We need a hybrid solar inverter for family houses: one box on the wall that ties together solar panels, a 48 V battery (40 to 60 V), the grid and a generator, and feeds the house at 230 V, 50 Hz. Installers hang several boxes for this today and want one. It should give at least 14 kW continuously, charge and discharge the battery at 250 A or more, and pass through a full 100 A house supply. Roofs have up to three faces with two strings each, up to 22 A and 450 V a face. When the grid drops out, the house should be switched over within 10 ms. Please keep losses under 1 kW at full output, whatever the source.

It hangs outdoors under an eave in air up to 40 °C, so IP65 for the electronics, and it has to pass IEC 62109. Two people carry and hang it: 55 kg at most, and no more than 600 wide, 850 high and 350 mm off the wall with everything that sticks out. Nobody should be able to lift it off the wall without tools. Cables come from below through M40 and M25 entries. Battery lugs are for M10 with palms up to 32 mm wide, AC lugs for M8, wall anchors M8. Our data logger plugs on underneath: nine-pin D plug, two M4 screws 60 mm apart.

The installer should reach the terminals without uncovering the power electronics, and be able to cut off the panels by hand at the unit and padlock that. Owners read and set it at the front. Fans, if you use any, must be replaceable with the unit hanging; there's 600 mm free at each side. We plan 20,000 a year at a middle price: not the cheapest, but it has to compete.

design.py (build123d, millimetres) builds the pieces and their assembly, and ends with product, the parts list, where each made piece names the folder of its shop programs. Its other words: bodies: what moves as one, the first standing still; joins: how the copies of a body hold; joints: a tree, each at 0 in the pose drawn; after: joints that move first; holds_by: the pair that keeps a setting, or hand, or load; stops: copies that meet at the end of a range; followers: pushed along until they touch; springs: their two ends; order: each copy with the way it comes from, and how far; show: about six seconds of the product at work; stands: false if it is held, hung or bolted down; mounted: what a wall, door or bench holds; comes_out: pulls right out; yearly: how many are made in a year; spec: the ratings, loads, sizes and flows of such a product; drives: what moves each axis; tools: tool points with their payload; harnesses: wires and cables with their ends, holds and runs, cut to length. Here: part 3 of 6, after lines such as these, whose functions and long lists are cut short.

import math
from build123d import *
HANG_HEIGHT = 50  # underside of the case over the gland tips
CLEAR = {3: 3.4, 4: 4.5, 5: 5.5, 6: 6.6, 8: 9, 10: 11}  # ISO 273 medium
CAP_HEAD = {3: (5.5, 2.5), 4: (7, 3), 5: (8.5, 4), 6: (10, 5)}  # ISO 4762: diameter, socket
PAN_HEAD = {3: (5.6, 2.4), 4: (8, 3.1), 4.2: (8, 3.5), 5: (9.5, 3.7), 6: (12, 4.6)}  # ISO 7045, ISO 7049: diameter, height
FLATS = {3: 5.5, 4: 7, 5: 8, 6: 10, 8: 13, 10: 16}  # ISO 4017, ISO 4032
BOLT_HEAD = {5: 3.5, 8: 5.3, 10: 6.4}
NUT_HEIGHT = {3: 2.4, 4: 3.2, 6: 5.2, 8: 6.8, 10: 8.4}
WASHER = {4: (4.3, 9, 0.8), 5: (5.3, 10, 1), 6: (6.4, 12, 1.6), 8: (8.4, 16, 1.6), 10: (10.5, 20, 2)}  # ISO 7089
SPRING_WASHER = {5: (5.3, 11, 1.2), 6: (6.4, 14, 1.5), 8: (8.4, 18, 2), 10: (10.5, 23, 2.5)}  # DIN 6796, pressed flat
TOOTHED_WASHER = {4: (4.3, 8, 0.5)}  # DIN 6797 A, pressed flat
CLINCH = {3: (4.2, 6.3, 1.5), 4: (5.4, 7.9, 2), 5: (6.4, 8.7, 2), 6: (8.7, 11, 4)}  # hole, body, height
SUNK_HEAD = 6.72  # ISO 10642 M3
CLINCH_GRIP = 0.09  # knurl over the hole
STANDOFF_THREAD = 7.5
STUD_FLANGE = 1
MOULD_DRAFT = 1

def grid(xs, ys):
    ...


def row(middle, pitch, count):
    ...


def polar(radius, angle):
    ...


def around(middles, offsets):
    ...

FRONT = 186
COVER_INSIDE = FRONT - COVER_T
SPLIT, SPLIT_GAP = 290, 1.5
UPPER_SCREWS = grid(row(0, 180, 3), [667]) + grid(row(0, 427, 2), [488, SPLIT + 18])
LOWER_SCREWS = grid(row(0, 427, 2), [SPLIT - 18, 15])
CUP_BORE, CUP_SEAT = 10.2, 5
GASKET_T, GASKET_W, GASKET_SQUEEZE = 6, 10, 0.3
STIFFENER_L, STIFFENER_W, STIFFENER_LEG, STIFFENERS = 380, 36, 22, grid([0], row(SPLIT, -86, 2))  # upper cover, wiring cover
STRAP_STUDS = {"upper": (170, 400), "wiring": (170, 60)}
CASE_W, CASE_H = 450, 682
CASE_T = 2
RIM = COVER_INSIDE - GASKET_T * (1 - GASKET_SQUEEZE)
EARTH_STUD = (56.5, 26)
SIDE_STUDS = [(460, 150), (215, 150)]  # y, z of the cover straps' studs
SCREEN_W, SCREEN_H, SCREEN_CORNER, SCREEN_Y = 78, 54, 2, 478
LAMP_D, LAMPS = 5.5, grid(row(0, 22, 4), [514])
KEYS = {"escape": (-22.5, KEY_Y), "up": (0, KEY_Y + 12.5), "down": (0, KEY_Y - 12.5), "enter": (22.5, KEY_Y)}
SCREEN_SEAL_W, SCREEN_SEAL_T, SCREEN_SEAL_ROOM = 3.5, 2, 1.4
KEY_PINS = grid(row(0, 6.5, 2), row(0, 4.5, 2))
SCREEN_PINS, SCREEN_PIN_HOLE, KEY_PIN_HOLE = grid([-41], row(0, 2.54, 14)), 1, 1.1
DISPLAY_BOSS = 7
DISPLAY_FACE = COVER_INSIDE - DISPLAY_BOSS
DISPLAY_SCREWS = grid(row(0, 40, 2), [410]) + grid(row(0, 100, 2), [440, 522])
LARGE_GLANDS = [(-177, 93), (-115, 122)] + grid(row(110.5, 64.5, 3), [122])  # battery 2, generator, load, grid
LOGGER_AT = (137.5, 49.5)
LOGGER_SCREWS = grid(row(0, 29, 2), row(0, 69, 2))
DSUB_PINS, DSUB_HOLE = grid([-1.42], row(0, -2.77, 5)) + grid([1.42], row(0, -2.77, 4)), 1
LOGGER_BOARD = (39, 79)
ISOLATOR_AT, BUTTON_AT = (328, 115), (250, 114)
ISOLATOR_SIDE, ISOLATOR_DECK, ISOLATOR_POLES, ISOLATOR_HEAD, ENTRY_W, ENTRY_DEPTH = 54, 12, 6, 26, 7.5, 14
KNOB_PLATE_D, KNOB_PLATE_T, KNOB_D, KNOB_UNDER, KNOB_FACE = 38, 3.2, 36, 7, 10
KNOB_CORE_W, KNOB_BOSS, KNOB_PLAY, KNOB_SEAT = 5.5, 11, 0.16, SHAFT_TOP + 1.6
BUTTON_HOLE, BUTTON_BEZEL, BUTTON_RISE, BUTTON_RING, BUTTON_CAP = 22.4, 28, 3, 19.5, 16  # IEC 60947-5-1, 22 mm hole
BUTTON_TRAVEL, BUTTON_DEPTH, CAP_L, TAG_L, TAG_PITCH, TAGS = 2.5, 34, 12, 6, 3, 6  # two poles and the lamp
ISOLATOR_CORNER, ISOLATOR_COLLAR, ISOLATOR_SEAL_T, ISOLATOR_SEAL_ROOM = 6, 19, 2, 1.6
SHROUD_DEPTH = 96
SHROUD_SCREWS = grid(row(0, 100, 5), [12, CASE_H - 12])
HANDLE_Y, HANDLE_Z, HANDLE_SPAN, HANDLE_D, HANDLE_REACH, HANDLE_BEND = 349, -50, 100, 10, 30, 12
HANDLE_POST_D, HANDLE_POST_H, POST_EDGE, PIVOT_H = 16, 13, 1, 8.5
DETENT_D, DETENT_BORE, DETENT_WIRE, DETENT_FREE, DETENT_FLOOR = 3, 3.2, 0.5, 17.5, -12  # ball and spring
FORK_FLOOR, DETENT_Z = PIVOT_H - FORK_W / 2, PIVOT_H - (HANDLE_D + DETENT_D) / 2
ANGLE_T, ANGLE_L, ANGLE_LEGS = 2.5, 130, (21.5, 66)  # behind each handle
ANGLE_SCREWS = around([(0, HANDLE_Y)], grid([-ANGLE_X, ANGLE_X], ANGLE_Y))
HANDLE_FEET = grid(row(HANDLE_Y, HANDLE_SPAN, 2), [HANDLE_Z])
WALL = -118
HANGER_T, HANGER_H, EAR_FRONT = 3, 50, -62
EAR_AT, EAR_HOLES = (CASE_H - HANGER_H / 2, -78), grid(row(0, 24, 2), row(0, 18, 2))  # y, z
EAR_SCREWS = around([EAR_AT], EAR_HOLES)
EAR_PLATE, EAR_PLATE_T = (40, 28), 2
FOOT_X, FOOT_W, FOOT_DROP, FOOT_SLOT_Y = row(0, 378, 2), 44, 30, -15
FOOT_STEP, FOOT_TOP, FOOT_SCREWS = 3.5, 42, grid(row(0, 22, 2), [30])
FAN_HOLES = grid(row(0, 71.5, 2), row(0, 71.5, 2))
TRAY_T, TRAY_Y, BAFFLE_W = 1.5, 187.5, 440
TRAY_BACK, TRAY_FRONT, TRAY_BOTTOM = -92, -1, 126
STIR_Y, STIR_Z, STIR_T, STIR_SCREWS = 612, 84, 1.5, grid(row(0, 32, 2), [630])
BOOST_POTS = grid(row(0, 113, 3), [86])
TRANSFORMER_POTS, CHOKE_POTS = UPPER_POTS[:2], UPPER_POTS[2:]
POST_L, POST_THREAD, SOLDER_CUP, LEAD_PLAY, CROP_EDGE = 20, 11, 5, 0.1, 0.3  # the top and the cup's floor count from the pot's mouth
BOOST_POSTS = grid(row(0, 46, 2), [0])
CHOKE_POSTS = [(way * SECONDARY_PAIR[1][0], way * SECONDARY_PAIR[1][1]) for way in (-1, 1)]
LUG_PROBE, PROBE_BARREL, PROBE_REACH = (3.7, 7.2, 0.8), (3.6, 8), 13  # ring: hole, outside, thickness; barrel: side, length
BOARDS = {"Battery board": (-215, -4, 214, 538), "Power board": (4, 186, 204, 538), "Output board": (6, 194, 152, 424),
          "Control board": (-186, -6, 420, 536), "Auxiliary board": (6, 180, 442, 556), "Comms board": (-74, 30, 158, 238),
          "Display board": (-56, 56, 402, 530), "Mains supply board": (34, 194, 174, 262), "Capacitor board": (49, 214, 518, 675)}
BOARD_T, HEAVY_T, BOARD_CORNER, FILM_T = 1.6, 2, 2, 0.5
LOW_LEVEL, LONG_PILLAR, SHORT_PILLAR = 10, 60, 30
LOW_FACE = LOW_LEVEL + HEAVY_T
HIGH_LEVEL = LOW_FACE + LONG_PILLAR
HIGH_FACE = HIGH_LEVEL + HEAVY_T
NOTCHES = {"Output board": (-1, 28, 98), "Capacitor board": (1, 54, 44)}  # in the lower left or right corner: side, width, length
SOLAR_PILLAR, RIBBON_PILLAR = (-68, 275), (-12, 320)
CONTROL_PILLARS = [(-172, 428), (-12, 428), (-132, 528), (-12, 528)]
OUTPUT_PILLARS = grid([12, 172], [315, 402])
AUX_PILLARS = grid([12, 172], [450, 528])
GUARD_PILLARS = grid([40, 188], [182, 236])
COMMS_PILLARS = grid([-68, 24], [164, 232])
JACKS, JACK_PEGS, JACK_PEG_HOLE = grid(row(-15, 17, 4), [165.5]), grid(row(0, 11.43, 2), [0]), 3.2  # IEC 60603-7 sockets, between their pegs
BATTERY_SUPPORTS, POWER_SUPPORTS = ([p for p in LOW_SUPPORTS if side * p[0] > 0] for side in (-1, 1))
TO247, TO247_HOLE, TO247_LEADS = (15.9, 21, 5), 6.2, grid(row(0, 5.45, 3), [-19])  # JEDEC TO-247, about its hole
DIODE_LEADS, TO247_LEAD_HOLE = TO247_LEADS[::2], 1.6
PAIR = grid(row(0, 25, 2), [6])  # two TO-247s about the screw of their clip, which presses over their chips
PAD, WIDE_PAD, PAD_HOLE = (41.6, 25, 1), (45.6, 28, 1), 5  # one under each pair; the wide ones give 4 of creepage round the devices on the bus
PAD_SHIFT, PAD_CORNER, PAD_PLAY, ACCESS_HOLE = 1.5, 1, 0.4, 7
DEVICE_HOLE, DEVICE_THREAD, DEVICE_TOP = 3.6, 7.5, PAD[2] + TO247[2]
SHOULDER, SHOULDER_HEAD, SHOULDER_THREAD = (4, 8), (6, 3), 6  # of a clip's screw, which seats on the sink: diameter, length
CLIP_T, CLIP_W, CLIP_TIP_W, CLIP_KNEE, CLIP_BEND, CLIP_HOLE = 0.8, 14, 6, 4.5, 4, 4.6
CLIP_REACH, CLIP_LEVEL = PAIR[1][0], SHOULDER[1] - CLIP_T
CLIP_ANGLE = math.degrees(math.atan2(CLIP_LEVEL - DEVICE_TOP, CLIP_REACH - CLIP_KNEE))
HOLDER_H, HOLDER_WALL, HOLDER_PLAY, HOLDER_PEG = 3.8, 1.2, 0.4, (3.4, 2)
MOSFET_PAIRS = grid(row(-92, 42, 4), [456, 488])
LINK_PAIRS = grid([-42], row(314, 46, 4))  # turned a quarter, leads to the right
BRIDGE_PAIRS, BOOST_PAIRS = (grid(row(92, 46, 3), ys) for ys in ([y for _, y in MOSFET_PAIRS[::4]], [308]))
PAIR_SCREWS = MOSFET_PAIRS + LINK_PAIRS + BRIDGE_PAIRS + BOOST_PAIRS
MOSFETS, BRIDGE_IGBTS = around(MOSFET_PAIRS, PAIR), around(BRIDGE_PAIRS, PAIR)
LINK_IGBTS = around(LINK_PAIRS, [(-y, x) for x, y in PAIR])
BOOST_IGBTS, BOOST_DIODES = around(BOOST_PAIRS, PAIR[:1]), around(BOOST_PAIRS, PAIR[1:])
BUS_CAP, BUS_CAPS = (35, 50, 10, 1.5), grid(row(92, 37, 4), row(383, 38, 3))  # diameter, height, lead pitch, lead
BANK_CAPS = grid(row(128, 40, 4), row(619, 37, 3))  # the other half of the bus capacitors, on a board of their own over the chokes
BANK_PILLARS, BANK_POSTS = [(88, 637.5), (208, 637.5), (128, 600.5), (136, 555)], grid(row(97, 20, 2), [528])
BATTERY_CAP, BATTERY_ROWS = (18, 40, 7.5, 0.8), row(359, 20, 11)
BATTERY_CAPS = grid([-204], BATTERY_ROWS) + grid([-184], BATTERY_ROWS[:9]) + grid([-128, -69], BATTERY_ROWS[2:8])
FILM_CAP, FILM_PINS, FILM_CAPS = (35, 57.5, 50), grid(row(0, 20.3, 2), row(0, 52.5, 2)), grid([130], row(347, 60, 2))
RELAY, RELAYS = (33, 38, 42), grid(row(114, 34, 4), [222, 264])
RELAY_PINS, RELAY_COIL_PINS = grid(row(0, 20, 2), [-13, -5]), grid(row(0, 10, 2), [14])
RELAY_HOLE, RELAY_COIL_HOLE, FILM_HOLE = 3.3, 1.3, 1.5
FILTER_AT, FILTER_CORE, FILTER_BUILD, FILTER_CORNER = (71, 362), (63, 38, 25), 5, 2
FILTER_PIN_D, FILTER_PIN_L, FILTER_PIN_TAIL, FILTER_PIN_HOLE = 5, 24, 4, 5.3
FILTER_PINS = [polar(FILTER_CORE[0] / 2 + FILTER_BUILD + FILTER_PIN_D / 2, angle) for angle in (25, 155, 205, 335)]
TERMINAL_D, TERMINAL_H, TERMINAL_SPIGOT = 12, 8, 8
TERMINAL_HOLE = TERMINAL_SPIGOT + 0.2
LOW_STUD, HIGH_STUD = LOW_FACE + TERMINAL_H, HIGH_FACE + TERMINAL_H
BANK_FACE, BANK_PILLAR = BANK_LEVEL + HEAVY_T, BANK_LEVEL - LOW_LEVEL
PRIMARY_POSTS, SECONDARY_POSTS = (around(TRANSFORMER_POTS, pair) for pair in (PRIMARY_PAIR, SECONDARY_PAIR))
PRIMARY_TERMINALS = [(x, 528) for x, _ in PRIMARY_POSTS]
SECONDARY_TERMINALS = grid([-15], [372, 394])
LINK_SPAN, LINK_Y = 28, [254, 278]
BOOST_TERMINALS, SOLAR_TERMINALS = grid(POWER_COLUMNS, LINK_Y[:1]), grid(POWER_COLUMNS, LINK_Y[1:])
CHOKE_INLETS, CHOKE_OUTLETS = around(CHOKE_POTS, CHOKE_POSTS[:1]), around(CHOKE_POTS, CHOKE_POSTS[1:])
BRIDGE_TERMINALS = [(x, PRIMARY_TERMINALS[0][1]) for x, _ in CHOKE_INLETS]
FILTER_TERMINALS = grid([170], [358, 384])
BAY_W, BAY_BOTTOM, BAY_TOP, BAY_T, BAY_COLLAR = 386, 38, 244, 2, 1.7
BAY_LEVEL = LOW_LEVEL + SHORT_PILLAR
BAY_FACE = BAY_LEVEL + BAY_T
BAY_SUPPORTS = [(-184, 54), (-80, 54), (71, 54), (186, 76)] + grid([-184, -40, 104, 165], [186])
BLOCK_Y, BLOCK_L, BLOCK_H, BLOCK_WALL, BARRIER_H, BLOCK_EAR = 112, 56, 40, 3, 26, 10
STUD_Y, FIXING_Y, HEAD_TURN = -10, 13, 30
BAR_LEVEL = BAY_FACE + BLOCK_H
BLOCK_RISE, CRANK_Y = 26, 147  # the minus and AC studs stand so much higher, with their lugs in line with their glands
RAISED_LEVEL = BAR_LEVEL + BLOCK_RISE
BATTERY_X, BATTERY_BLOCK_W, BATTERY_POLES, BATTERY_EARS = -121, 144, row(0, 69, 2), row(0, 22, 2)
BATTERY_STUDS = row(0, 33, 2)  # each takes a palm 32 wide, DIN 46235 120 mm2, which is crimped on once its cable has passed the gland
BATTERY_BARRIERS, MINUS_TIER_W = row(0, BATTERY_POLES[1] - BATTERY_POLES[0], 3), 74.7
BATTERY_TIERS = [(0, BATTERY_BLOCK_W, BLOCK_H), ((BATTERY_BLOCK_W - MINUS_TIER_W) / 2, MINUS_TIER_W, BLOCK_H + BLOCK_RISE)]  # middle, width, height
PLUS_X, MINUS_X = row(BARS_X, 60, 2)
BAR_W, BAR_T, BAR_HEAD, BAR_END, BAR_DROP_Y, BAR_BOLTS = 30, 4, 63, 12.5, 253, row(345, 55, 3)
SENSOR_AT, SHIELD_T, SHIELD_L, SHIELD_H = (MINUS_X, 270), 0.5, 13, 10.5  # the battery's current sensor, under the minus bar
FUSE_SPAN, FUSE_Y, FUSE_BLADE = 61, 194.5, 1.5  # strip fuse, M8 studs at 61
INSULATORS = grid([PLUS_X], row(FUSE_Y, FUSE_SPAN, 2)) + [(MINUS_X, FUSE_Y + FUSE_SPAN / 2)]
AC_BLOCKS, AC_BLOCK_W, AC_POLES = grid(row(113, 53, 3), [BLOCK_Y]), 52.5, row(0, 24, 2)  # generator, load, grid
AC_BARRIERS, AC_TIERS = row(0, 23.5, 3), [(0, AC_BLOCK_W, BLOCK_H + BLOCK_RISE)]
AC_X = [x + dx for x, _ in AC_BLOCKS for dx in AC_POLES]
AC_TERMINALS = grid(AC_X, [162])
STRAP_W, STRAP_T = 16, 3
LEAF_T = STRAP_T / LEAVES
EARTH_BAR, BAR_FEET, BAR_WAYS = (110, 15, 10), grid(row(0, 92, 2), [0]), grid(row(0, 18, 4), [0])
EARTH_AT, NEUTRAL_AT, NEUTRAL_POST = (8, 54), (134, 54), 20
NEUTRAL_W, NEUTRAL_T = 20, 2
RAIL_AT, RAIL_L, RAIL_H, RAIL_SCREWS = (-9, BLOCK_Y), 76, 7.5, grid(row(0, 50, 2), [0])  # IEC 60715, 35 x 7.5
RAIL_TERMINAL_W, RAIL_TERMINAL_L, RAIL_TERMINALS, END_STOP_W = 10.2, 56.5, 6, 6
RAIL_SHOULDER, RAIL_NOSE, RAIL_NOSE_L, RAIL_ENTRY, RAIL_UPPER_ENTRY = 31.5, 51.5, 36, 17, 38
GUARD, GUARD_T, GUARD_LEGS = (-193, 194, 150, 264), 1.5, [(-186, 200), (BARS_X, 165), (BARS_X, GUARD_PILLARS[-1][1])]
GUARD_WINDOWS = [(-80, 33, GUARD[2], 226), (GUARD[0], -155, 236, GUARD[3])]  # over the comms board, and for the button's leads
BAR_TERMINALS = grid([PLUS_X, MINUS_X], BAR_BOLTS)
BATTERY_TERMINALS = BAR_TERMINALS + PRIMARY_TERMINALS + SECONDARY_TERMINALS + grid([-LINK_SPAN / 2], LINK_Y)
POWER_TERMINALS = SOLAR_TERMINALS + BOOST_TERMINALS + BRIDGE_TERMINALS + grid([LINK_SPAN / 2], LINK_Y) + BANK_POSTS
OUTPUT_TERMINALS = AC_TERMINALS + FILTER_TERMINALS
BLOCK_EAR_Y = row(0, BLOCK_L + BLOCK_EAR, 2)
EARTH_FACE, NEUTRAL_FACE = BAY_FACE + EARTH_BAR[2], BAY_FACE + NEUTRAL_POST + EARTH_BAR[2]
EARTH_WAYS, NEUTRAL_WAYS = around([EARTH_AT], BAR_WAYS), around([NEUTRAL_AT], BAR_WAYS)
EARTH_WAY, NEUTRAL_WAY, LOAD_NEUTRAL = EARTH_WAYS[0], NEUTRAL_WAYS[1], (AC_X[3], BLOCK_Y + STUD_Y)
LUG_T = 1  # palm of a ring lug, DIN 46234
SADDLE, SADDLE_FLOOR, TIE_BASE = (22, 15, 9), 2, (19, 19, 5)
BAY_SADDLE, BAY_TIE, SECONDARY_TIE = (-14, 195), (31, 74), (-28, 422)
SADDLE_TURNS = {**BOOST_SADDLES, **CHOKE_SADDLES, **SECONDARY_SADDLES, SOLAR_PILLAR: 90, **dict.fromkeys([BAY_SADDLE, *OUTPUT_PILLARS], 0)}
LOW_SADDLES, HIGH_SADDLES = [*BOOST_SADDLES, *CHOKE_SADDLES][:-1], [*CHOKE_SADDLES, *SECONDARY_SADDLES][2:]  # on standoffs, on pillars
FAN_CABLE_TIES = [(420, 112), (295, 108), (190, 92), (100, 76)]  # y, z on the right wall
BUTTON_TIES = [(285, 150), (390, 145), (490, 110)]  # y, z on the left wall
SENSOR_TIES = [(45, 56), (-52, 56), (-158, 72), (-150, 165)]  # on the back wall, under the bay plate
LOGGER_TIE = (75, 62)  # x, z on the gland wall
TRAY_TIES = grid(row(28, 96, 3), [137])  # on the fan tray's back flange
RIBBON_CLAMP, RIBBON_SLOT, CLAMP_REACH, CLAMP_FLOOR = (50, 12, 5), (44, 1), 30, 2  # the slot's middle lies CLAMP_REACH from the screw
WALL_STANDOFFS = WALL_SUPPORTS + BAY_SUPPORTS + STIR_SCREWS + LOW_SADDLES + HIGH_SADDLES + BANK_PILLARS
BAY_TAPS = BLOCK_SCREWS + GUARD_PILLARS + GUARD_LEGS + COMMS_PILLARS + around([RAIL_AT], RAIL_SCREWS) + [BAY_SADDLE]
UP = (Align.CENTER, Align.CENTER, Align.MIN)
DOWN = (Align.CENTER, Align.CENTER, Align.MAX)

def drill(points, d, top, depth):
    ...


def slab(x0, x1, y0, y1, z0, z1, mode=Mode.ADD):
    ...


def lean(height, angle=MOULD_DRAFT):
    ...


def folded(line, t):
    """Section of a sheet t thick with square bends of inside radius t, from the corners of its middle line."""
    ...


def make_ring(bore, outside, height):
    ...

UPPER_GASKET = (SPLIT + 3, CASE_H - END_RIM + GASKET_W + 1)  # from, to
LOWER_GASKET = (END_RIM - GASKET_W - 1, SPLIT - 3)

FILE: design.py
# ---------------------------------------------------------------- Boards: the origin is the lower left corner of the underside

def make_board(name, t, holes):
    left, right, bottom, top = BOARDS[name]
    with BuildPart() as board:
        with BuildSketch() as outline:
            Rectangle(right - left, top - bottom, align=Align.MIN)
            if name in NOTCHES:
                side, width, length = NOTCHES[name]
                with Locations(((right - left) * (side > 0), 0)):
                    Rectangle(2 * width, 2 * length, mode=Mode.SUBTRACT)
            fillet(outline.vertices(), BOARD_CORNER)
            for points, d in holes:
                with Locations(*[(x - left, y - bottom) for x, y in points]):
                    Circle(d / 2, mode=Mode.SUBTRACT)
        extrude(amount=t)
    return board.part


def can_leads(can):
    return grid(row(0, can[2], 2), [0])


def can_hole(can):
    return math.ceil(can[3] + 0.2)


def make_battery_board():
    leads = around(MOSFETS, TO247_LEADS) + around(LINK_IGBTS, [(-y, x) for x, y in TO247_LEADS])
    return make_board("Battery board", HEAVY_T, [
        (BATTERY_SUPPORTS, 4.3), (MOSFET_PAIRS + LINK_PAIRS, ACCESS_HOLE), (leads, TO247_LEAD_HOLE),
        (BATTERY_TERMINALS, TERMINAL_HOLE), (around(BATTERY_CAPS, can_leads(BATTERY_CAP)), can_hole(BATTERY_CAP))])


def make_power_board():
    leads = around(BRIDGE_IGBTS + BOOST_IGBTS, TO247_LEADS) + around(BOOST_DIODES, DIODE_LEADS)
    return make_board("Power board", HEAVY_T, [
        (POWER_SUPPORTS, 4.3), (BRIDGE_PAIRS + BOOST_PAIRS, ACCESS_HOLE), (leads, TO247_LEAD_HOLE),
        (POWER_TERMINALS, TERMINAL_HOLE), (around(BUS_CAPS, can_leads(BUS_CAP)), can_hole(BUS_CAP))])


def make_capacitor_board():
    return make_board("Capacitor board", HEAVY_T, [(BANK_PILLARS, 4.3), (BANK_POSTS, CLEAR[5]), (around(BANK_CAPS, can_leads(BUS_CAP)), can_hole(BUS_CAP))])


def make_output_board():
    return make_board("Output board", HEAVY_T, [
        (OUTPUT_PILLARS + GUARD_PILLARS, 4.3), (OUTPUT_TERMINALS, TERMINAL_HOLE), (around(RELAYS, RELAY_PINS), RELAY_HOLE),
        (around(RELAYS, RELAY_COIL_PINS), RELAY_COIL_HOLE), (around(FILM_CAPS, FILM_PINS), FILM_HOLE), (around([FILTER_AT], FILTER_PINS), FILTER_PIN_HOLE)])


def make_control_board():
    return make_board("Control board", BOARD_T, [(CONTROL_PILLARS, 4.3)])


def make_auxiliary_board():
    return make_board("Auxiliary board", BOARD_T, [(AUX_PILLARS, 4.3)])


def make_comms_board():
    return make_board("Comms board", BOARD_T, [(COMMS_PILLARS, 4.3), (around(JACKS, JACK_PEGS), JACK_PEG_HOLE)])


def make_mains_supply_board():
    return make_board("Mains supply board", HEAVY_T, [(GUARD_PILLARS, 4.3)])


def make_display_board():
    return make_board("Display board", BOARD_T, [
        (DISPLAY_SCREWS, 3.2), (around(KEYS.values(), KEY_PINS), KEY_PIN_HOLE), (around([(0, SCREEN_Y)], SCREEN_PINS), SCREEN_PIN_HOLE)])


def make_logger_board():
    """Carries the D socket and shuts its window from within; the origin is the socket's middle."""
    with BuildPart() as board:
        with BuildSketch():
            RectangleRounded(*LOGGER_BOARD, BOARD_CORNER)
        extrude(amount=BOARD_T)
        drill(LOGGER_SCREWS, 3.2, BOARD_T, BOARD_T)
        drill(DSUB_PINS, DSUB_HOLE, BOARD_T, BOARD_T)
    return board.part


def make_to247(leads=TO247_LEADS):
    """Lies on its back about its hole, with the leads bent up to the board."""
    width, length, height = TO247
    with BuildPart() as device:
        slab(-width / 2, width / 2, TO247_HOLE - length, TO247_HOLE, 0, height)
        drill([(0, 0)], DEVICE_HOLE, height, height)
        for x, y in leads:
            slab(x - 0.6, x + 0.6, y, TO247_HOLE - length, 2.4, 3)
            slab(x - 0.6, x + 0.6, y - 0.3, y + 0.3, 2.4, LOW_FACE + 0.5)
    return device.part


def make_ceramic_pad(size=PAD):
    """Lies wholly on the sink's flat face. The screw's shoulder passes through it and does not bear on it."""
    with BuildPart() as pad:
        with BuildSketch():
            with Locations((0, PAD_SHIFT)):
                RectangleRounded(*size[:2], PAD_CORNER)
            Circle(PAD_HOLE / 2, mode=Mode.SUBTRACT)
        extrude(amount=size[2])
    return pad.part


def make_wide_ceramic_pad():
    return make_ceramic_pad(WIDE_PAD)


def clip_plan(reach=CLIP_REACH, more=0):
    """The legs taper, so that they are evenly stressed."""
    corners = [(CLIP_KNEE + 1, CLIP_W / 2), (reach, CLIP_TIP_W / 2), (reach, -CLIP_TIP_W / 2), (CLIP_KNEE + 1, -CLIP_W / 2)][::-1]
    with BuildSketch() as plan:
        Polygon(*corners, *[(-x, -y) for x, y in corners], align=None)
        fillet(plan.vertices(), 1)
        if more:
            offset(amount=more)
    return plan.sketch


def make_device_clip():
    """A leaf spring as it sits, with its middle on z = 0; the tip of each leg presses a transistor onto the pad."""
    knee, foot = (CLIP_KNEE, 0), (CLIP_REACH, DEVICE_TOP - CLIP_LEVEL)
    back = [tuple(Vector(foot) + polar(CLIP_T, 90 - CLIP_ANGLE))[:2], (CLIP_KNEE + lean(CLIP_T, CLIP_ANGLE / 2), CLIP_T)]
    half = [knee, foot, *back]
    with BuildPart() as clip:
        with BuildSketch(Plane.XZ) as section:
            Polygon(*half, *[(-x, z) for x, z in half[::-1]], align=None)
            for z, radius in ((CLIP_T, CLIP_BEND + CLIP_T), (0, CLIP_BEND)):
                fillet(section.vertices().filter_by_position(Axis.Y, z - 0.01, z + 0.01), radius)
        extrude(amount=CLIP_W, both=True)
        extrude(clip_plan(back[0][0]), amount=CLIP_LEVEL, both=True, mode=Mode.INTERSECT)
        Hole(CLIP_HOLE / 2)
    return clip.part

def make_clip_holder():
    """Stands on a pair of transistors, whose tops are z = 0, with a peg in each. It keeps the clip under the board's access hole, and insulates it from the board."""
    with BuildPart() as holder:
        extrude(clip_plan(more=HOLDER_PLAY + HOLDER_WALL), amount=HOLDER_H, taper=MOULD_DRAFT)
        with BuildSketch():
            with Locations(*[(x - math.copysign(0.5, x), y - 1) for x, y in PAIR]):
                RectangleRounded(HOLDER_PEG[0] + 3, HOLDER_PEG[0] + 4, 1.5)
        extrude(amount=HOLDER_WALL)
        extrude(clip_plan(more=HOLDER_PLAY), amount=HOLDER_H - HOLDER_WALL, taper=MOULD_DRAFT, mode=Mode.SUBTRACT)
        fillet(holder.edges().filter_by_position(Axis.Z, HOLDER_H - HOLDER_WALL - 0.01, HOLDER_H + 0.01), HOLDER_PLAY)
        with Locations(*PAIR):
            Cylinder(HOLDER_PEG[0] / 2, HOLDER_PEG[1], align=DOWN)
        chamfer(holder.edges().group_by(Axis.Z)[0], CROP_EDGE)
        drill([(0, 0)], ACCESS_HOLE, HOLDER_H, HOLDER_H)
    return holder.part


def make_sink_sensor():
    """A thermistor potted in the barrel of a ring lug; its leads leave toward +y."""
    side, length = PROBE_BARREL
    with BuildPart() as sensor:
        add(make_ring(*LUG_PROBE))
        slab(-side / 2, side / 2, LUG_PROBE[0] / 2 + 0.5, PROBE_REACH, 0, LUG_PROBE[2])
        slab(-side / 2, side / 2, PROBE_REACH - length, PROBE_REACH, 0, side)
    return sensor.part


def make_can(can):
    d, height, _, lead = can
    with BuildPart() as capacitor:
        Cylinder(d / 2, height, align=UP)
        fillet(capacitor.edges().group_by(Axis.Z)[-1], 1)
        drill([(0, 0)], 0.75 * d, height, 0.3)
        with Locations(*can_leads(can)):
            Cylinder(lead / 2, 4, align=DOWN)
    return capacitor.part


def make_boxed_part(size, *pins):
    with BuildPart() as part:
        Box(*size, align=UP)
        chamfer(part.edges().group_by(Axis.Z)[-1], 0.8)
        for points, d in pins:
            with Locations(*points):
                Cylinder(d / 2, 4, align=DOWN)
    return part.part


def make_board_terminal():
    with BuildPart() as terminal:
        Cylinder(TERMINAL_D / 2, TERMINAL_H, align=UP)
        Cylinder(TERMINAL_SPIGOT / 2, HEAVY_T, align=DOWN)
        Hole(5 / 2)
    return terminal.part


# ---------------------------------------------------------------- Wiring bay and bars

def make_bay_plate():
    with BuildPart() as plate:
        with BuildSketch():
            with Locations((0, BAY_BOTTOM)):
                RectangleRounded(BAY_W, BAY_TOP - BAY_BOTTOM, 3, align=(Align.CENTER, Align.MIN))
            for points, d in ((BAY_SUPPORTS, CLEAR[4]), (INSULATORS, CLEAR[8]), (around([NEUTRAL_AT], BAR_FEET), CLEAR[6]),
                              (around([EARTH_AT], BAR_FEET), CLINCH[6][0])):
                with Locations(*points):
                    Circle(d / 2, mode=Mode.SUBTRACT)
        extrude(amount=BAY_T)
        with Locations(*BAY_TAPS):  # drawn collars lengthen the M4 threads
            Cylinder((4 + BAY_T) / 2, BAY_COLLAR, align=DOWN)
        drill(BAY_TAPS, 4, BAY_T, BAY_T + BAY_COLLAR)
    return plate.part


def make_terminal_block(tiers, poles, fixings, barriers, studs, thread, ears):
    """Hollow pedestal with a barrier on each side of each pole. The studs' heads lie in hexagon pockets, shut in by the bars."""
    head = BOLT_HEAD[thread]

    def top(x):
        return max(height for middle, width, height in tiers if abs(x - middle) < width / 2)

    def edges_at(z):
        return block.edges().filter_by_position(Axis.Z, z - 0.01, z + 0.01)

    with BuildPart() as block:
        for middle, width, height in tiers:
            with BuildSketch(Pos(middle, 0)):
                RectangleRounded(width, BLOCK_L, 2)
            extrude(amount=height, taper=MOULD_DRAFT)
        with BuildSketch():
            RectangleRounded(ears[-1] - ears[0] + 14, BLOCK_L + 2 * BLOCK_EAR, 3)
        extrude(amount=BLOCK_WALL, taper=MOULD_DRAFT)
        for middle, width, height in tiers:
            with BuildSketch(Pos(middle, 0)):
                RectangleRounded(width - 2 * BLOCK_WALL, BLOCK_L - 2 * BLOCK_WALL, 2)
            extrude(amount=height - BLOCK_WALL, taper=MOULD_DRAFT, mode=Mode.SUBTRACT)
        for x in barriers:
            with BuildSketch(Pos(x, 0, top(x))):
                Rectangle(BLOCK_WALL - 0.4, BLOCK_L - 6)
            extrude(amount=BARRIER_H, taper=MOULD_DRAFT)
        for x, fixing in zip(poles, fixings):
            with BuildSketch(Pos(x, STUD_Y, top(x) - BLOCK_WALL)):
                with Locations(*grid(studs, [0])):
                    RegularPolygon(FLATS[thread] / 2 + 2.25, 6, major_radius=False, rotation=HEAD_TURN)
            extrude(amount=-head, taper=MOULD_DRAFT)
            with BuildSketch(Pos(fixing, FIXING_Y, top(x) - BLOCK_WALL)):
                Circle(4.5)
            extrude(amount=-10, taper=MOULD_DRAFT)
        for *_, height in tiers:
            fillet(edges_at(height - BLOCK_WALL), 0.6)
        fillet(edges_at(BLOCK_WALL).filter_by_position(Axis.Y, -BLOCK_L / 2, BLOCK_L / 2), 0.8)
        for x, fixing in zip(poles, fixings):
            fillet(edges_at(top(x)).filter_by(Axis.Y).sort_by_distance((x, 0, top(x)))[:2].filter_by(lambda edge: edge.length < BLOCK_L - 5), 0.8)
            with BuildSketch(Pos(x, STUD_Y, top(x))) as pockets:
                with Locations(*grid(studs, [0])):
                    RegularPolygon(FLATS[thread] / 2 + 0.25, 6, major_radius=False, rotation=HEAD_TURN)
                fillet(pockets.vertices(), 0.8)
            extrude(amount=-head - 0.3, taper=MOULD_DRAFT, mode=Mode.SUBTRACT)
            fillet(block.edges(Select.LAST).group_by(Axis.Z)[0], 0.5)
            with Locations((fixing, FIXING_Y, top(x))):
                Cone(1.6, 1.75, 11, align=DOWN, mode=Mode.SUBTRACT)
            fillet(block.edges(Select.LAST).group_by(Axis.Z)[0], 0.5)
        drill(grid(ears, BLOCK_EAR_Y), CLEAR[4], BLOCK_WALL, BLOCK_WALL)
    return block.part


def make_battery_block():
    return make_terminal_block(BATTERY_TIERS, BATTERY_POLES, [x - BATTERY_X for x in (PLUS_X, MINUS_X)], BATTERY_BARRIERS, BATTERY_STUDS, 10, BATTERY_EARS)


def make_ac_block():
    return make_terminal_block(AC_TIERS, AC_POLES, AC_POLES, AC_BARRIERS, [0], 8, [0])


def bar_head(pole, end):
    """Plan of a battery bar, plus (0) or minus (1), from its two M10 studs up to y = end."""
    with BuildSketch() as head:
        with Locations((0, BLOCK_Y + STUD_Y)):
            Rectangle(BAR_W, end - BLOCK_Y - STUD_Y, align=(Align.CENTER, Align.MIN))
        with Locations((BATTERY_X + BATTERY_POLES[pole] - (PLUS_X, MINUS_X)[pole], BLOCK_Y + STUD_Y)):
            RectangleRounded(BAR_HEAD, BAR_W, 3)
            with Locations(*grid(BATTERY_STUDS, [0])):
                Circle(10.5 / 2, mode=Mode.SUBTRACT)
        with Locations((0, BLOCK_Y + FIXING_Y)):
            Circle(CLEAR[4] / 2, mode=Mode.SUBTRACT)
    return head.sketch


def make_plus_bar():
    """From the fuse down to the battery board; its upper level lies on z = 0."""
    m, low, post = BAR_T / 2, LOW_STUD - BAR_LEVEL, FUSE_Y + FUSE_SPAN / 2
    with BuildPart() as bar:
        line = [(post - BAR_END, m), (BAR_DROP_Y, m), (BAR_DROP_Y, low + m), (BAR_BOLTS[-1] + BAR_END, low + m)]
        extrude(Plane.YZ * folded(line, BAR_T), amount=BAR_W / 2, both=True)
        drill([(0, post)], CLEAR[8], BAR_T, BAR_T)
        drill(grid([0], BAR_BOLTS), 6, low + BAR_T, BAR_T)
    return bar.part


def make_minus_bar():
    """From its raised studs down to an insulator, and on like the plus bar."""
    m, end = BAR_T / 2, BLOCK_Y + BLOCK_L / 2
    with BuildPart() as bar:
        add(make_plus_bar())
        line = [(end, BLOCK_RISE + m), (CRANK_Y, BLOCK_RISE + m), (CRANK_Y, m), (FUSE_Y + FUSE_SPAN / 2 - BAR_END, m)]
        extrude(Plane.YZ * folded(line, BAR_T), amount=BAR_W / 2, both=True)
        extrude(Plane.XY.offset(BLOCK_RISE) * bar_head(1, end), amount=BAR_T)
    return bar.part


def make_sensor_shield():
    """A U of core steel over the minus bar, whose face is z = 0. It leads the bar's field across the sensor between its legs, and keeps the plus bar's out."""
    m, x = SHIELD_T / 2, BAR_W / 2 + 1.5 * SHIELD_T
    with BuildPart() as shield:
        extrude(Plane.XZ * folded([(-x, -SHIELD_H), (-x, m), (x, m), (x, -SHIELD_H)], SHIELD_T), amount=SHIELD_L / 2, both=True)
    return shield.part


def make_fuse_bar():
    post = FUSE_Y - FUSE_SPAN / 2
    with BuildPart() as bar:
        extrude(bar_head(0, post + BAR_END), amount=BAR_T)
        drill([(0, post)], CLEAR[8], BAR_T, BAR_T)
    return bar.part


def make_strap(*holes, t=STRAP_T):
    """Flat copper along y, with holes (y, diameter)."""
    start, end = holes[0][0] - holes[0][1] / 2 - 5, holes[-1][0] + holes[-1][1] / 2 + 5
    with BuildPart() as strap:
        with BuildSketch():
            with Locations((0, (start + end) / 2)):
                RectangleRounded(STRAP_W, end - start, 2)
            for y, d in holes:
                with Locations((0, y)):
                    Circle(d / 2, mode=Mode.SUBTRACT)
        extrude(amount=t)
    return strap.part


def make_primary_strap():
    return make_strap((0, 6), (PRIMARY_POSTS[0][1] - PRIMARY_TERMINALS[0][1], 6), t=LEAF_T)


def make_choke_strap():
    return make_strap((0, 6), (CHOKE_INLETS[0][1] - BRIDGE_TERMINALS[0][1], 6), t=LEAF_T)


def make_bus_link():
    return make_strap((-LINK_SPAN / 2, 6), (LINK_SPAN / 2, 6))


def make_ac_bar():
    """Cranked from its stud down to the output board's terminal, on z = 0."""
    m, crank, end = STRAP_T / 2, CRANK_Y - BLOCK_Y, AC_TERMINALS[0][1] - BLOCK_Y
    with BuildPart() as bar:
        line = [(STUD_Y - 9, BLOCK_RISE + m), (crank, BLOCK_RISE + m), (crank, m), (end + STRAP_W / 2, m)]
        extrude(Plane.YZ * folded(line, STRAP_T), amount=STRAP_W / 2, both=True)
        ends = bar.edges().filter_by(Axis.Z).group_by(Axis.Y)
        fillet(ends[0] + ends[-1], 2)
        for y, d, z in ((STUD_Y, 8.4, BLOCK_RISE), (FIXING_Y, CLEAR[4], BLOCK_RISE), (end, 6, 0)):
            drill([(0, y)], d, z + STRAP_T, STRAP_T)
    return bar.part


def make_neutral_link():
    """Cranked strap from the neutral bar, on z = 0, up to the load's neutral stud."""
    m, span = NEUTRAL_T / 2, LOAD_NEUTRAL[1] - NEUTRAL_WAY[1]
    rise, crank = RAISED_LEVEL + STRAP_T - NEUTRAL_FACE, 17
    with BuildPart() as link:
        extrude(Plane.YZ * folded([(-9, m), (crank, m), (crank, rise + m), (span + 10, rise + m)], NEUTRAL_T), amount=NEUTRAL_W / 2, both=True)
        drill([(0, 0)], CLEAR[6], NEUTRAL_T, NEUTRAL_T)
        drill([(0, span)], 8.4, rise + NEUTRAL_T, NEUTRAL_T)
    return link.part


def make_tie_saddle():
    """The tie runs through it along x, over the screw's head."""
    with BuildPart() as saddle:
        Box(*SADDLE, align=UP)
        chamfer(saddle.edges().filter_by(Axis.Y).group_by(Axis.Z)[-1], 1)
        with Locations((0, 0, SADDLE[2] - 2.7)):
            Box(SADDLE[0], 5.5, 1.8, mode=Mode.SUBTRACT)
        with Locations((0, 0, SADDLE[2])):
            CounterBoreHole(CLEAR[4] / 2, PAN_HEAD[4][0] / 2 + 0.3, SADDLE[2] - SADDLE_FLOOR)
    return saddle.part


def make_tie_base():
    with BuildPart() as base:
        with BuildSketch():
            RectangleRounded(*TIE_BASE[:2], 2)
        extrude(amount=2)
        Box(9, 9, TIE_BASE[2], align=UP)
        with Locations((0, 0, 2)), PolarLocations(0, 2, angular_range=180):
            Box(9, 4.2, 1.8, align=UP, mode=Mode.SUBTRACT)
    return base.part


def make_ribbon_clamp():
    """Its lid is snapped shut over the ribbon; the origin is its screw hole."""
    with BuildPart() as clamp:
        with BuildSketch():
            SlotCenterToCenter(CLAMP_FLOOR, RIBBON_CLAMP[1])
        extrude(amount=CLAMP_FLOOR)
        slab(-CLAMP_REACH, 0, -RIBBON_CLAMP[1] / 2, RIBBON_CLAMP[1] / 2, 0, CLAMP_FLOOR)
        with Locations((-CLAMP_REACH, 0)):
            Box(*RIBBON_CLAMP, align=UP)
            with Locations((0, 0, CLAMP_FLOOR)):
                Box(RIBBON_SLOT[0], RIBBON_CLAMP[1], RIBBON_SLOT[1], align=UP, mode=Mode.SUBTRACT)
        chamfer(clamp.edges().filter_by(Axis.Y).group_by(Axis.Z)[-1], 1)
        Hole(CLEAR[4] / 2)
    return clamp.part


def make_earth_bar():
    """Also the neutral bar."""
    with BuildPart() as bar:
        Box(*EARTH_BAR, align=UP)
        drill(BAR_FEET, CLEAR[6], EARTH_BAR[2], EARTH_BAR[2])
        drill(BAR_WAYS, 6, EARTH_BAR[2], EARTH_BAR[2])
    return bar.part


def make_guard():
    """Clear dead front over the fuse, the bars and the relays; only the terminals lie open in the bay."""
    left, right, bottom, top = GUARD
    with BuildPart() as guard:
        with BuildSketch() as outline:
            Rectangle(right - left, top - bottom, align=Align.MIN)
            for x0, x1, y0, y1 in GUARD_WINDOWS:
                with Locations((x0 - left, y0 - bottom)):
                    Rectangle(x1 - x0, y1 - y0, align=Align.MIN, mode=Mode.SUBTRACT)
            fillet(outline.vertices(), 4)
        extrude(amount=GUARD_T)
        drill([(x - left, y - bottom) for x, y in GUARD_PILLARS + GUARD_LEGS], CLEAR[4], GUARD_T, GUARD_T)
    return guard.part


def make_fuse():
    with BuildPart() as fuse:
        with BuildSketch():
            RectangleRounded(22, FUSE_SPAN + 20, 4)
        extrude(amount=FUSE_BLADE)
        with Locations((0, 0, FUSE_BLADE / 2)):
            Box(25, 28, 10)
        drill(grid([0], row(0, FUSE_SPAN, 2)), 8.5, FUSE_BLADE, FUSE_BLADE)
    return fuse.part


def make_insulator(size, thread):
    with BuildPart() as post:
        Cylinder(0.4 * size, size, align=UP)
        with BuildSketch(Plane.XY.offset(0.3 * size)):
            RegularPolygon(size / 2, 8)
        extrude(amount=0.4 * size)
        for top in (0.35 * size, size):
            drill([(0, 0)], thread, top, 0.35 * size)
    return post.part


def make_rail():
    with BuildPart() as rail:
        with BuildSketch(Plane.YZ):
            Polygon((0, 0), (13.5, 0), (13.5, RAIL_H - 1), (17.5, RAIL_H - 1), (17.5, RAIL_H), (12.5, RAIL_H), (12.5, 1), (0, 1), align=None)
            mirror(about=Plane.YZ)
        extrude(amount=RAIL_L / 2, both=True)
        with BuildSketch():
            with Locations(*grid(row(0, 25, 3), [0])):
                SlotOverall(15, 5.3)
        extrude(amount=1, mode=Mode.SUBTRACT)
    return rail.part


def make_rail_part(width, shoulder, nose):
    """An end stop, or a terminal with two entries toward the glands, one for each string, and one toward the isolator; the rail's face is z = 0."""
    with BuildPart() as part:
        with Locations((0, 0, -5.5)):
            Box(width, RAIL_TERMINAL_L, shoulder + 5.5, align=UP)
            Box(width, RAIL_NOSE_L, nose + 5.5, align=UP)
        Box(width, 32, 5.5, align=DOWN, mode=Mode.SUBTRACT)
        Box(width, 35.2, 1.2, align=DOWN, mode=Mode.SUBTRACT)
        if nose > shoulder:
            for y, z, top in ((-RAIL_TERMINAL_L / 2, RAIL_ENTRY, shoulder), (-RAIL_NOSE_L / 2, RAIL_UPPER_ENTRY, nose), (RAIL_TERMINAL_L / 2, RAIL_ENTRY, shoulder)):
                with Locations((0, y, z)):
                    Box(ENTRY_W, 2 * ENTRY_DEPTH, 9, mode=Mode.SUBTRACT)
                drill([(0, y - math.copysign(6, y))], 6, top, 6)
    return part.part


# ---------------------------------------------------------------- Fasteners

def shank(d, length):
    with BuildPart() as rod:
        Cylinder(d / 2, length, align=DOWN)
        chamfer(rod.edges().group_by(Axis.Z)[0], min(0.12 * d, 0.6))
    return rod.part


def hexagon(flats, z=0):
    with BuildSketch(Plane.XY.offset(z)) as outline:
        RegularPolygon(flats / 2, 6, major_radius=False)
    return outline.sketch


def make_cap_screw(d, length):
    head, socket = CAP_HEAD[d]
    with BuildPart() as screw:
        Cylinder(head / 2, d, align=UP)
        chamfer(screw.edges().group_by(Axis.Z)[-1], d / 10)
        extrude(hexagon(socket, d), amount=-0.55 * d, mode=Mode.SUBTRACT)
        add(shank(d, length))
    return screw.part


def make_pan_screw(d, length):
    head, height = PAN_HEAD[d]
    with BuildPart() as screw:
        Cylinder(head / 2, height, align=UP)
        chamfer(screw.edges().group_by(Axis.Z)[-1], height / 2)
        with Locations((0, 0, height)):
            Box(head / 2, d / 5, 0.6 * height, align=DOWN, mode=Mode.SUBTRACT)
            Box(d / 5, head / 2, 0.6 * height, align=DOWN, mode=Mode.SUBTRACT)
        add(shank(d, length))
    return screw.part


def make_sunk_screw(length):
    with BuildPart() as screw:
        Cone(1.5, SUNK_HEAD / 2, SUNK_HEAD / 2 - 1.5, align=DOWN)
        add(shank(3, length))
        extrude(hexagon(2), amount=-1.3, mode=Mode.SUBTRACT)
    return screw.part


def make_shoulder_screw():
    """The shoulder's foot is z = 0."""
    with BuildPart() as screw:
        Cylinder(SHOULDER[0] / 2, SHOULDER[1], align=UP)
        with Locations((0, 0, SHOULDER[1])):
            Cylinder(SHOULDER_HEAD[0] / 2, SHOULDER_HEAD[1], align=UP)
        chamfer(screw.edges().group_by(Axis.Z)[-1], CROP_EDGE)
        extrude(hexagon(2, SHOULDER[1] + SHOULDER_HEAD[1]), amount=-2, mode=Mode.SUBTRACT)
        add(shank(3, SHOULDER_THREAD))
    return screw.part


def make_bolt(d, length):
    with BuildPart() as bolt:
        extrude(hexagon(FLATS[d]), amount=BOLT_HEAD[d])
        add(shank(d, length))
    return bolt.part


def make_nut(d, flats=None, height=None):
    with BuildPart() as nut:
        extrude(hexagon(flats or FLATS[d]), amount=height or NUT_HEIGHT[d])
        Hole(d / 2)
    return nut.part


def make_lock_nut():
    """ISO 7040 M8."""
    with BuildPart() as nut:
        add(make_nut(8))
        with Locations((0, 0, NUT_HEIGHT[8])):
            Cone(6.1, 5.2, 2.4, align=UP)
        Hole(8 / 2)
    return nut.part


def make_spring_pin(d, wall, length):
    """Closed to the size of its hole."""
    with BuildPart() as pin:
        Cylinder(d / 2, length, align=UP)
        chamfer(pin.edges().filter_by(GeomType.CIRCLE), wall / 2)
        Hole(d / 2 - wall)
        slab(-0.3 * wall, 0.3 * wall, 0, d, 0, length, Mode.SUBTRACT)
    return pin.part


def make_ball(d):
    with BuildPart() as ball:
        Sphere(d / 2)
    return ball.part


def make_toothed_washer(d):
    bore, outside, t = TOOTHED_WASHER[d]
    with BuildPart() as washer:
        add(make_ring(bore, outside, t))
        with PolarLocations(outside / 2, 8):
            Box((outside - bore) / 2, outside / 7, t, align=UP, mode=Mode.SUBTRACT)
    return washer.part


def make_clinch_nut(d):
    hole, body, height = CLINCH[d]
    with BuildPart() as nut:
        Cylinder(body / 2, height, align=UP)
        Cylinder(hole / 2, 0.9, align=DOWN)
        Hole(d / 2)
    return nut.part


def make_blind_nut():
    """Closed clinch nut M5: no water passes its thread."""
    hole, body, _ = CLINCH[5]
    with BuildPart() as nut:
        Cylinder(body / 2, 11.5, align=UP)
        Cylinder((hole + CLINCH_GRIP) / 2, 1.4, align=DOWN)
        drill([(0, 0)], 5, 10.2, 12)
    return nut.part


def make_round_standoff(outside, height, d, depth):
    with BuildPart() as standoff:
        Cylinder(outside / 2, height, align=UP)
        drill([(0, 0)], d, height, depth)
    return standoff.part


def make_weld_boss():
    """ISO 13918 type IT: a tapped stud with a flange at its weld."""
    with BuildPart() as boss:
        add(make_round_standoff(6, DISPLAY_BOSS, 3, DISPLAY_BOSS - 1))
        Cylinder(7.5 / 2, STUD_FLANGE, align=UP)
    return boss.part


def make_pillar(height, stud, d=4, flats=FLATS[4], depth=STANDOFF_THREAD):
    with BuildPart() as pillar:
        extrude(hexagon(flats), amount=height)
        drill([(0, 0)], d, height, depth)
        add(shank(d, stud))
    return pillar.part


def make_stud(d, length, flange=0):
    with BuildPart() as stud:
        Cylinder(d / 2, length, align=UP)
        chamfer(stud.edges().group_by(Axis.Z)[-1], d / 10)
        if flange:
            Cylinder(d, flange, align=UP)
    return stud.part


# ---------------------------------------------------------------- Where every copy stands

HUNG = Location((0, 0, HANG_HEIGHT), (90, 0, 0))
FORWARD, BACKWARD, LEFTWARD, RIGHTWARD, DOWNWARD, UPWARD = (0, 0, 0), (180, 0, 0), (0, -90, 0), (0, 90, 0), (90, 0, 0), (-90, 0, 0)  # a piece's z


def at(x=0, y=0, z=0, facing=FORWARD, turn=0):
    return HUNG * Location((x, y, z), facing) * Rot(0, 0, turn)


def level(points, z, facing=FORWARD, turn=0):
    return [at(x, y, z, facing, turn) for x, y in points]


def under(points, y=0, facing=DOWNWARD, turn=0):
    return [at(x, y, z, facing, turn) for x, z in points]


def flanks(points, x, inward=False):
    """The same places on the left wall, then on the right; a piece's x points to the back on both."""
    return [at(side * x, y, z, *((RIGHTWARD, 0) if (side > 0) != inward else (LEFTWARD, 180))) for side in (-1, 1) for y, z in points]


def left_wall(point, out=0):
    return at(-CASE_W / 2 - out, *point, LEFTWARD)


def over_pairs(z, pairs=PAIR_SCREWS):
    return [at(*point, z, turn=90 * (point in LINK_PAIRS)) for point in pairs]


def board_place(name, z):
    return [at(BOARDS[name][0], BOARDS[name][2], z)]


COVER_SCREWS = UPPER_SCREWS + LOWER_SCREWS
HANDLE_PLACES, POST_PLACES = (flanks(points, CASE_W / 2) for points in ([(HANDLE_Y, HANDLE_Z)], HANDLE_FEET))
INNER_X = CASE_W / 2 - CASE_T
FOOT_POINTS = around(grid(FOOT_X, [0]), FOOT_SCREWS)
LOGGER_POINTS = around([LOGGER_AT], LOGGER_SCREWS)
LOGGER_FACE = CASE_T + CLINCH[3][2]
STIR_POINTS = around([(0, STIR_Z)], FAN_HOLES)
BATTERY_DECKS = [(PLUS_X, BAR_LEVEL), (MINUS_X, RAISED_LEVEL)]
BATTERY_STUD_POINTS = [(BATTERY_X + x + dx, BLOCK_Y + STUD_Y, z) for x, (_, z) in zip(BATTERY_POLES, BATTERY_DECKS) for dx in BATTERY_STUDS]
AC_STUD_POINTS = grid(AC_X, [BLOCK_Y + STUD_Y])
BOOST_POST_POINTS, CHOKE_POST_POINTS = around(BOOST_POTS, BOOST_POSTS), around(CHOKE_POTS, CHOKE_POSTS)
RAIL_X = row(RAIL_AT[0], RAIL_TERMINAL_W, RAIL_TERMINALS)
STRAP_JOINTS = PRIMARY_TERMINALS + PRIMARY_POSTS + BRIDGE_TERMINALS + CHOKE_INLETS + grid(row(0, LINK_SPAN, 2), LINK_Y)
BAR_JOINTS = [(BAR_TERMINALS, LOW_STUD + BAR_T), (STRAP_JOINTS, LOW_STUD + STRAP_T), (BANK_POSTS, BANK_FACE)]
LUG_JOINTS = [(BOOST_POST_POINTS + SECONDARY_POSTS + CHOKE_OUTLETS + SECONDARY_TERMINALS + SOLAR_TERMINALS + BOOST_TERMINALS, LOW_STUD),
              (FILTER_TERMINALS, HIGH_STUD), (AC_TERMINALS, HIGH_STUD + STRAP_T)]
POST_JOINTS = [(INSULATORS[:2], BAR_LEVEL + BAR_T + FUSE_BLADE), (INSULATORS[2:], BAR_LEVEL + BAR_T)]
BONDING_PLACES = [at(INNER_X, y, z, LEFTWARD) for y, z in SIDE_STUDS] + level(STRAP_STUDS.values(), COVER_INSIDE, BACKWARD)
JOINT_SEATS = [at(*point, z + rise) for joints, rise in ((BAR_JOINTS, 0), (LUG_JOINTS, LUG_T)) for points, z in joints for point in points]
WAY_SEATS = ([at(*point, EARTH_FACE + LUG_T * (point == EARTH_WAY)) for point in EARTH_WAYS]
             + [at(*point, NEUTRAL_FACE + NEUTRAL_T * (point == NEUTRAL_WAY)) for point in NEUTRAL_WAYS])
AC_SEATS = [at(*point, RAISED_LEVEL + STRAP_T + NEUTRAL_T * (point == LOAD_NEUTRAL)) for point in AC_STUD_POINTS]
SADDLE_FEET = [(LOW_SADDLES, LOW_LEVEL), (HIGH_SADDLES, BAY_LEVEL), ([SOLAR_PILLAR], LOW_FACE + SHORT_PILLAR), ([BAY_SADDLE], BAY_FACE),
               (OUTPUT_PILLARS, HIGH_FACE + SHORT_PILLAR)]
SADDLE_PLACES = [at(*point, z, turn=SADDLE_TURNS[point]) for points, z in SADDLE_FEET for point in points]
TIE_BASES = {"Right side": [at(INNER_X, y, z, LEFTWARD) for y, z in FAN_CABLE_TIES], "Left side": [at(-INNER_X, y, z, RIGHTWARD) for y, z in BUTTON_TIES],
             "Case tray": under([LOGGER_TIE], CASE_T, UPWARD) + level(SENSOR_TIES, CASE_T), "Fan tray": level(TRAY_TIES, TRAY_BACK + TRAY_T),
             "Bay plate": level([BAY_TIE], BAY_FACE), "Battery board": level([SECONDARY_TIE], LOW_FACE)}  # by the piece that they stick to
COMMS_LEVEL, CLAMP_LEVEL = BAY_FACE + LONG_PILLAR, HIGH_LEVEL + SHORT_PILLAR

PLACES = {
    "Case tray": [at()],
    "Left side": [at(-CASE_W / 2)],
    "Right side": [at(CASE_W / 2)],
    "Crossbar": [at(0, SPLIT, RIM)],
    "Blind nut": level(COVER_SCREWS, RIM - CASE_T, BACKWARD),
    "Blind standoff": level(WALL_STANDOFFS, 0),
    "Earth stud": level([EARTH_STUD], 0),
    "Earth washer": level([EARTH_STUD], CASE_T + LUG_T),
    "Earth nut": level([EARTH_STUD], CASE_T + LUG_T + SPRING_WASHER[6][2]),
    "Bonding stud": BONDING_PLACES,
    "Bonding washer": [place * Pos(0, 0, STUD_FLANGE + LUG_T) for place in BONDING_PLACES],
    "Bonding nut": [place * Pos(0, 0, STUD_FLANGE + LUG_T + TOOTHED_WASHER[4][2]) for place in BONDING_PLACES],
    "Upper cover": [at(z=FRONT)],
    "Wiring cover": [at(z=FRONT)],
    "Cover stiffener": level(STIFFENERS, COVER_INSIDE),
    "Screw cup": level(COVER_SCREWS, FRONT),
    "Cover screw": level(COVER_SCREWS, FRONT - CUP_SEAT),
    "Upper gasket": [at(0, sum(UPPER_GASKET) / 2, COVER_INSIDE - GASKET_T)],
    "Wiring gasket": [at(0, sum(LOWER_GASKET) / 2, COVER_INSIDE - GASKET_T)],
    "Overlay": [at(z=FRONT)],
    "Lamp lens": level(LAMPS[:3], COVER_INSIDE),
    "Alarm lens": level(LAMPS[3:], COVER_INSIDE),
    "Display boss": level(DISPLAY_SCREWS, COVER_INSIDE, BACKWARD),
    "Display board": board_place("Display board", DISPLAY_FACE - BOARD_T),
    "Display screw": level(DISPLAY_SCREWS, DISPLAY_FACE - BOARD_T, BACKWARD),
    "Screen": [at(0, SCREEN_Y, DISPLAY_FACE)],
    "Screen gasket": [at(0, SCREEN_Y, COVER_INSIDE - SCREEN_SEAL_ROOM)],
    "Key switch": level(KEYS.values(), DISPLAY_FACE),
    "Key stem": level(KEYS.values(), DISPLAY_FACE),
    "Shroud": [at()],
    "Shroud nut": level(SHROUD_SCREWS, -CASE_T, BACKWARD) + level(FOOT_POINTS, CASE_T - SHROUD_DEPTH),

    "Sealing washer": level(SHROUD_SCREWS + ANGLE_SCREWS, CASE_T),
    "Shroud screw": level(SHROUD_SCREWS + ANGLE_SCREWS, CASE_T + WASHER[5][2]),
    "Hanger": [at()],
    "Ear plate": flanks([EAR_AT], INNER_X, inward=True),
    "Side washer": flanks(EAR_SCREWS, INNER_X - EAR_PLATE_T, inward=True),
    "Hanger screw": flanks(EAR_SCREWS, INNER_X - EAR_PLATE_T - WASHER[5][2], inward=True),
    "Wall bracket": [at(z=WALL)],
    "Foot": level(grid(FOOT_X, [0]), WALL),
    "Foot screw": level(FOOT_POINTS, -SHROUD_DEPTH - HANGER_T, BACKWARD),
    "Handle": HANDLE_PLACES,
    "Handle post": POST_PLACES,
    "Handle pin": [place * Location((0, HANDLE_POST_D / 2, PIVOT_H), DOWNWARD) for place in POST_PLACES],
    "Detent ball": [place * Pos(0, 0, DETENT_Z) for place in POST_PLACES],
    "Detent spring": [place * Pos(0, 0, DETENT_FLOOR) for place in POST_PLACES],
    "Backing angle": [at(0, HANDLE_Y, turn=turn) for turn in (180, 0)],
    "Angle nut": level(ANGLE_SCREWS, -ANGLE_T, BACKWARD),
    "Post nut": flanks(HANDLE_FEET, INNER_X - ANGLE_T, inward=True),
    "Isolator": [left_wall(ISOLATOR_AT)],
    "Isolator shaft": [left_wall(ISOLATOR_AT)],
    "Isolator seal": [left_wall(ISOLATOR_AT, -CASE_T - ISOLATOR_SEAL_ROOM)],
    "Isolator nut": [left_wall(ISOLATOR_AT, KNOB_PLATE_T)],
    "Knob plate": [left_wall(ISOLATOR_AT)],
    "Lock eye": [left_wall(ISOLATOR_AT)],
    "Knob": [left_wall(ISOLATOR_AT)],
    "Knob screw": [left_wall(ISOLATOR_AT, KNOB_SEAT)],
    "Button": [left_wall(BUTTON_AT)],
    "Button ring": [left_wall(BUTTON_AT, BUTTON_RISE - CAP_L - BUTTON_TRAVEL)],
    "Button cap": [left_wall(BUTTON_AT)],
    "Button seal": [at(-CASE_W / 2, *BUTTON_AT, RIGHTWARD)],
    "Button nut": [at(-INNER_X, *BUTTON_AT, RIGHTWARD)],
    "Large gland": under(LARGE_GLANDS),
    "Large gland seal": under(LARGE_GLANDS, facing=UPWARD),
    "Large locknut": under(LARGE_GLANDS, CASE_T, UPWARD),
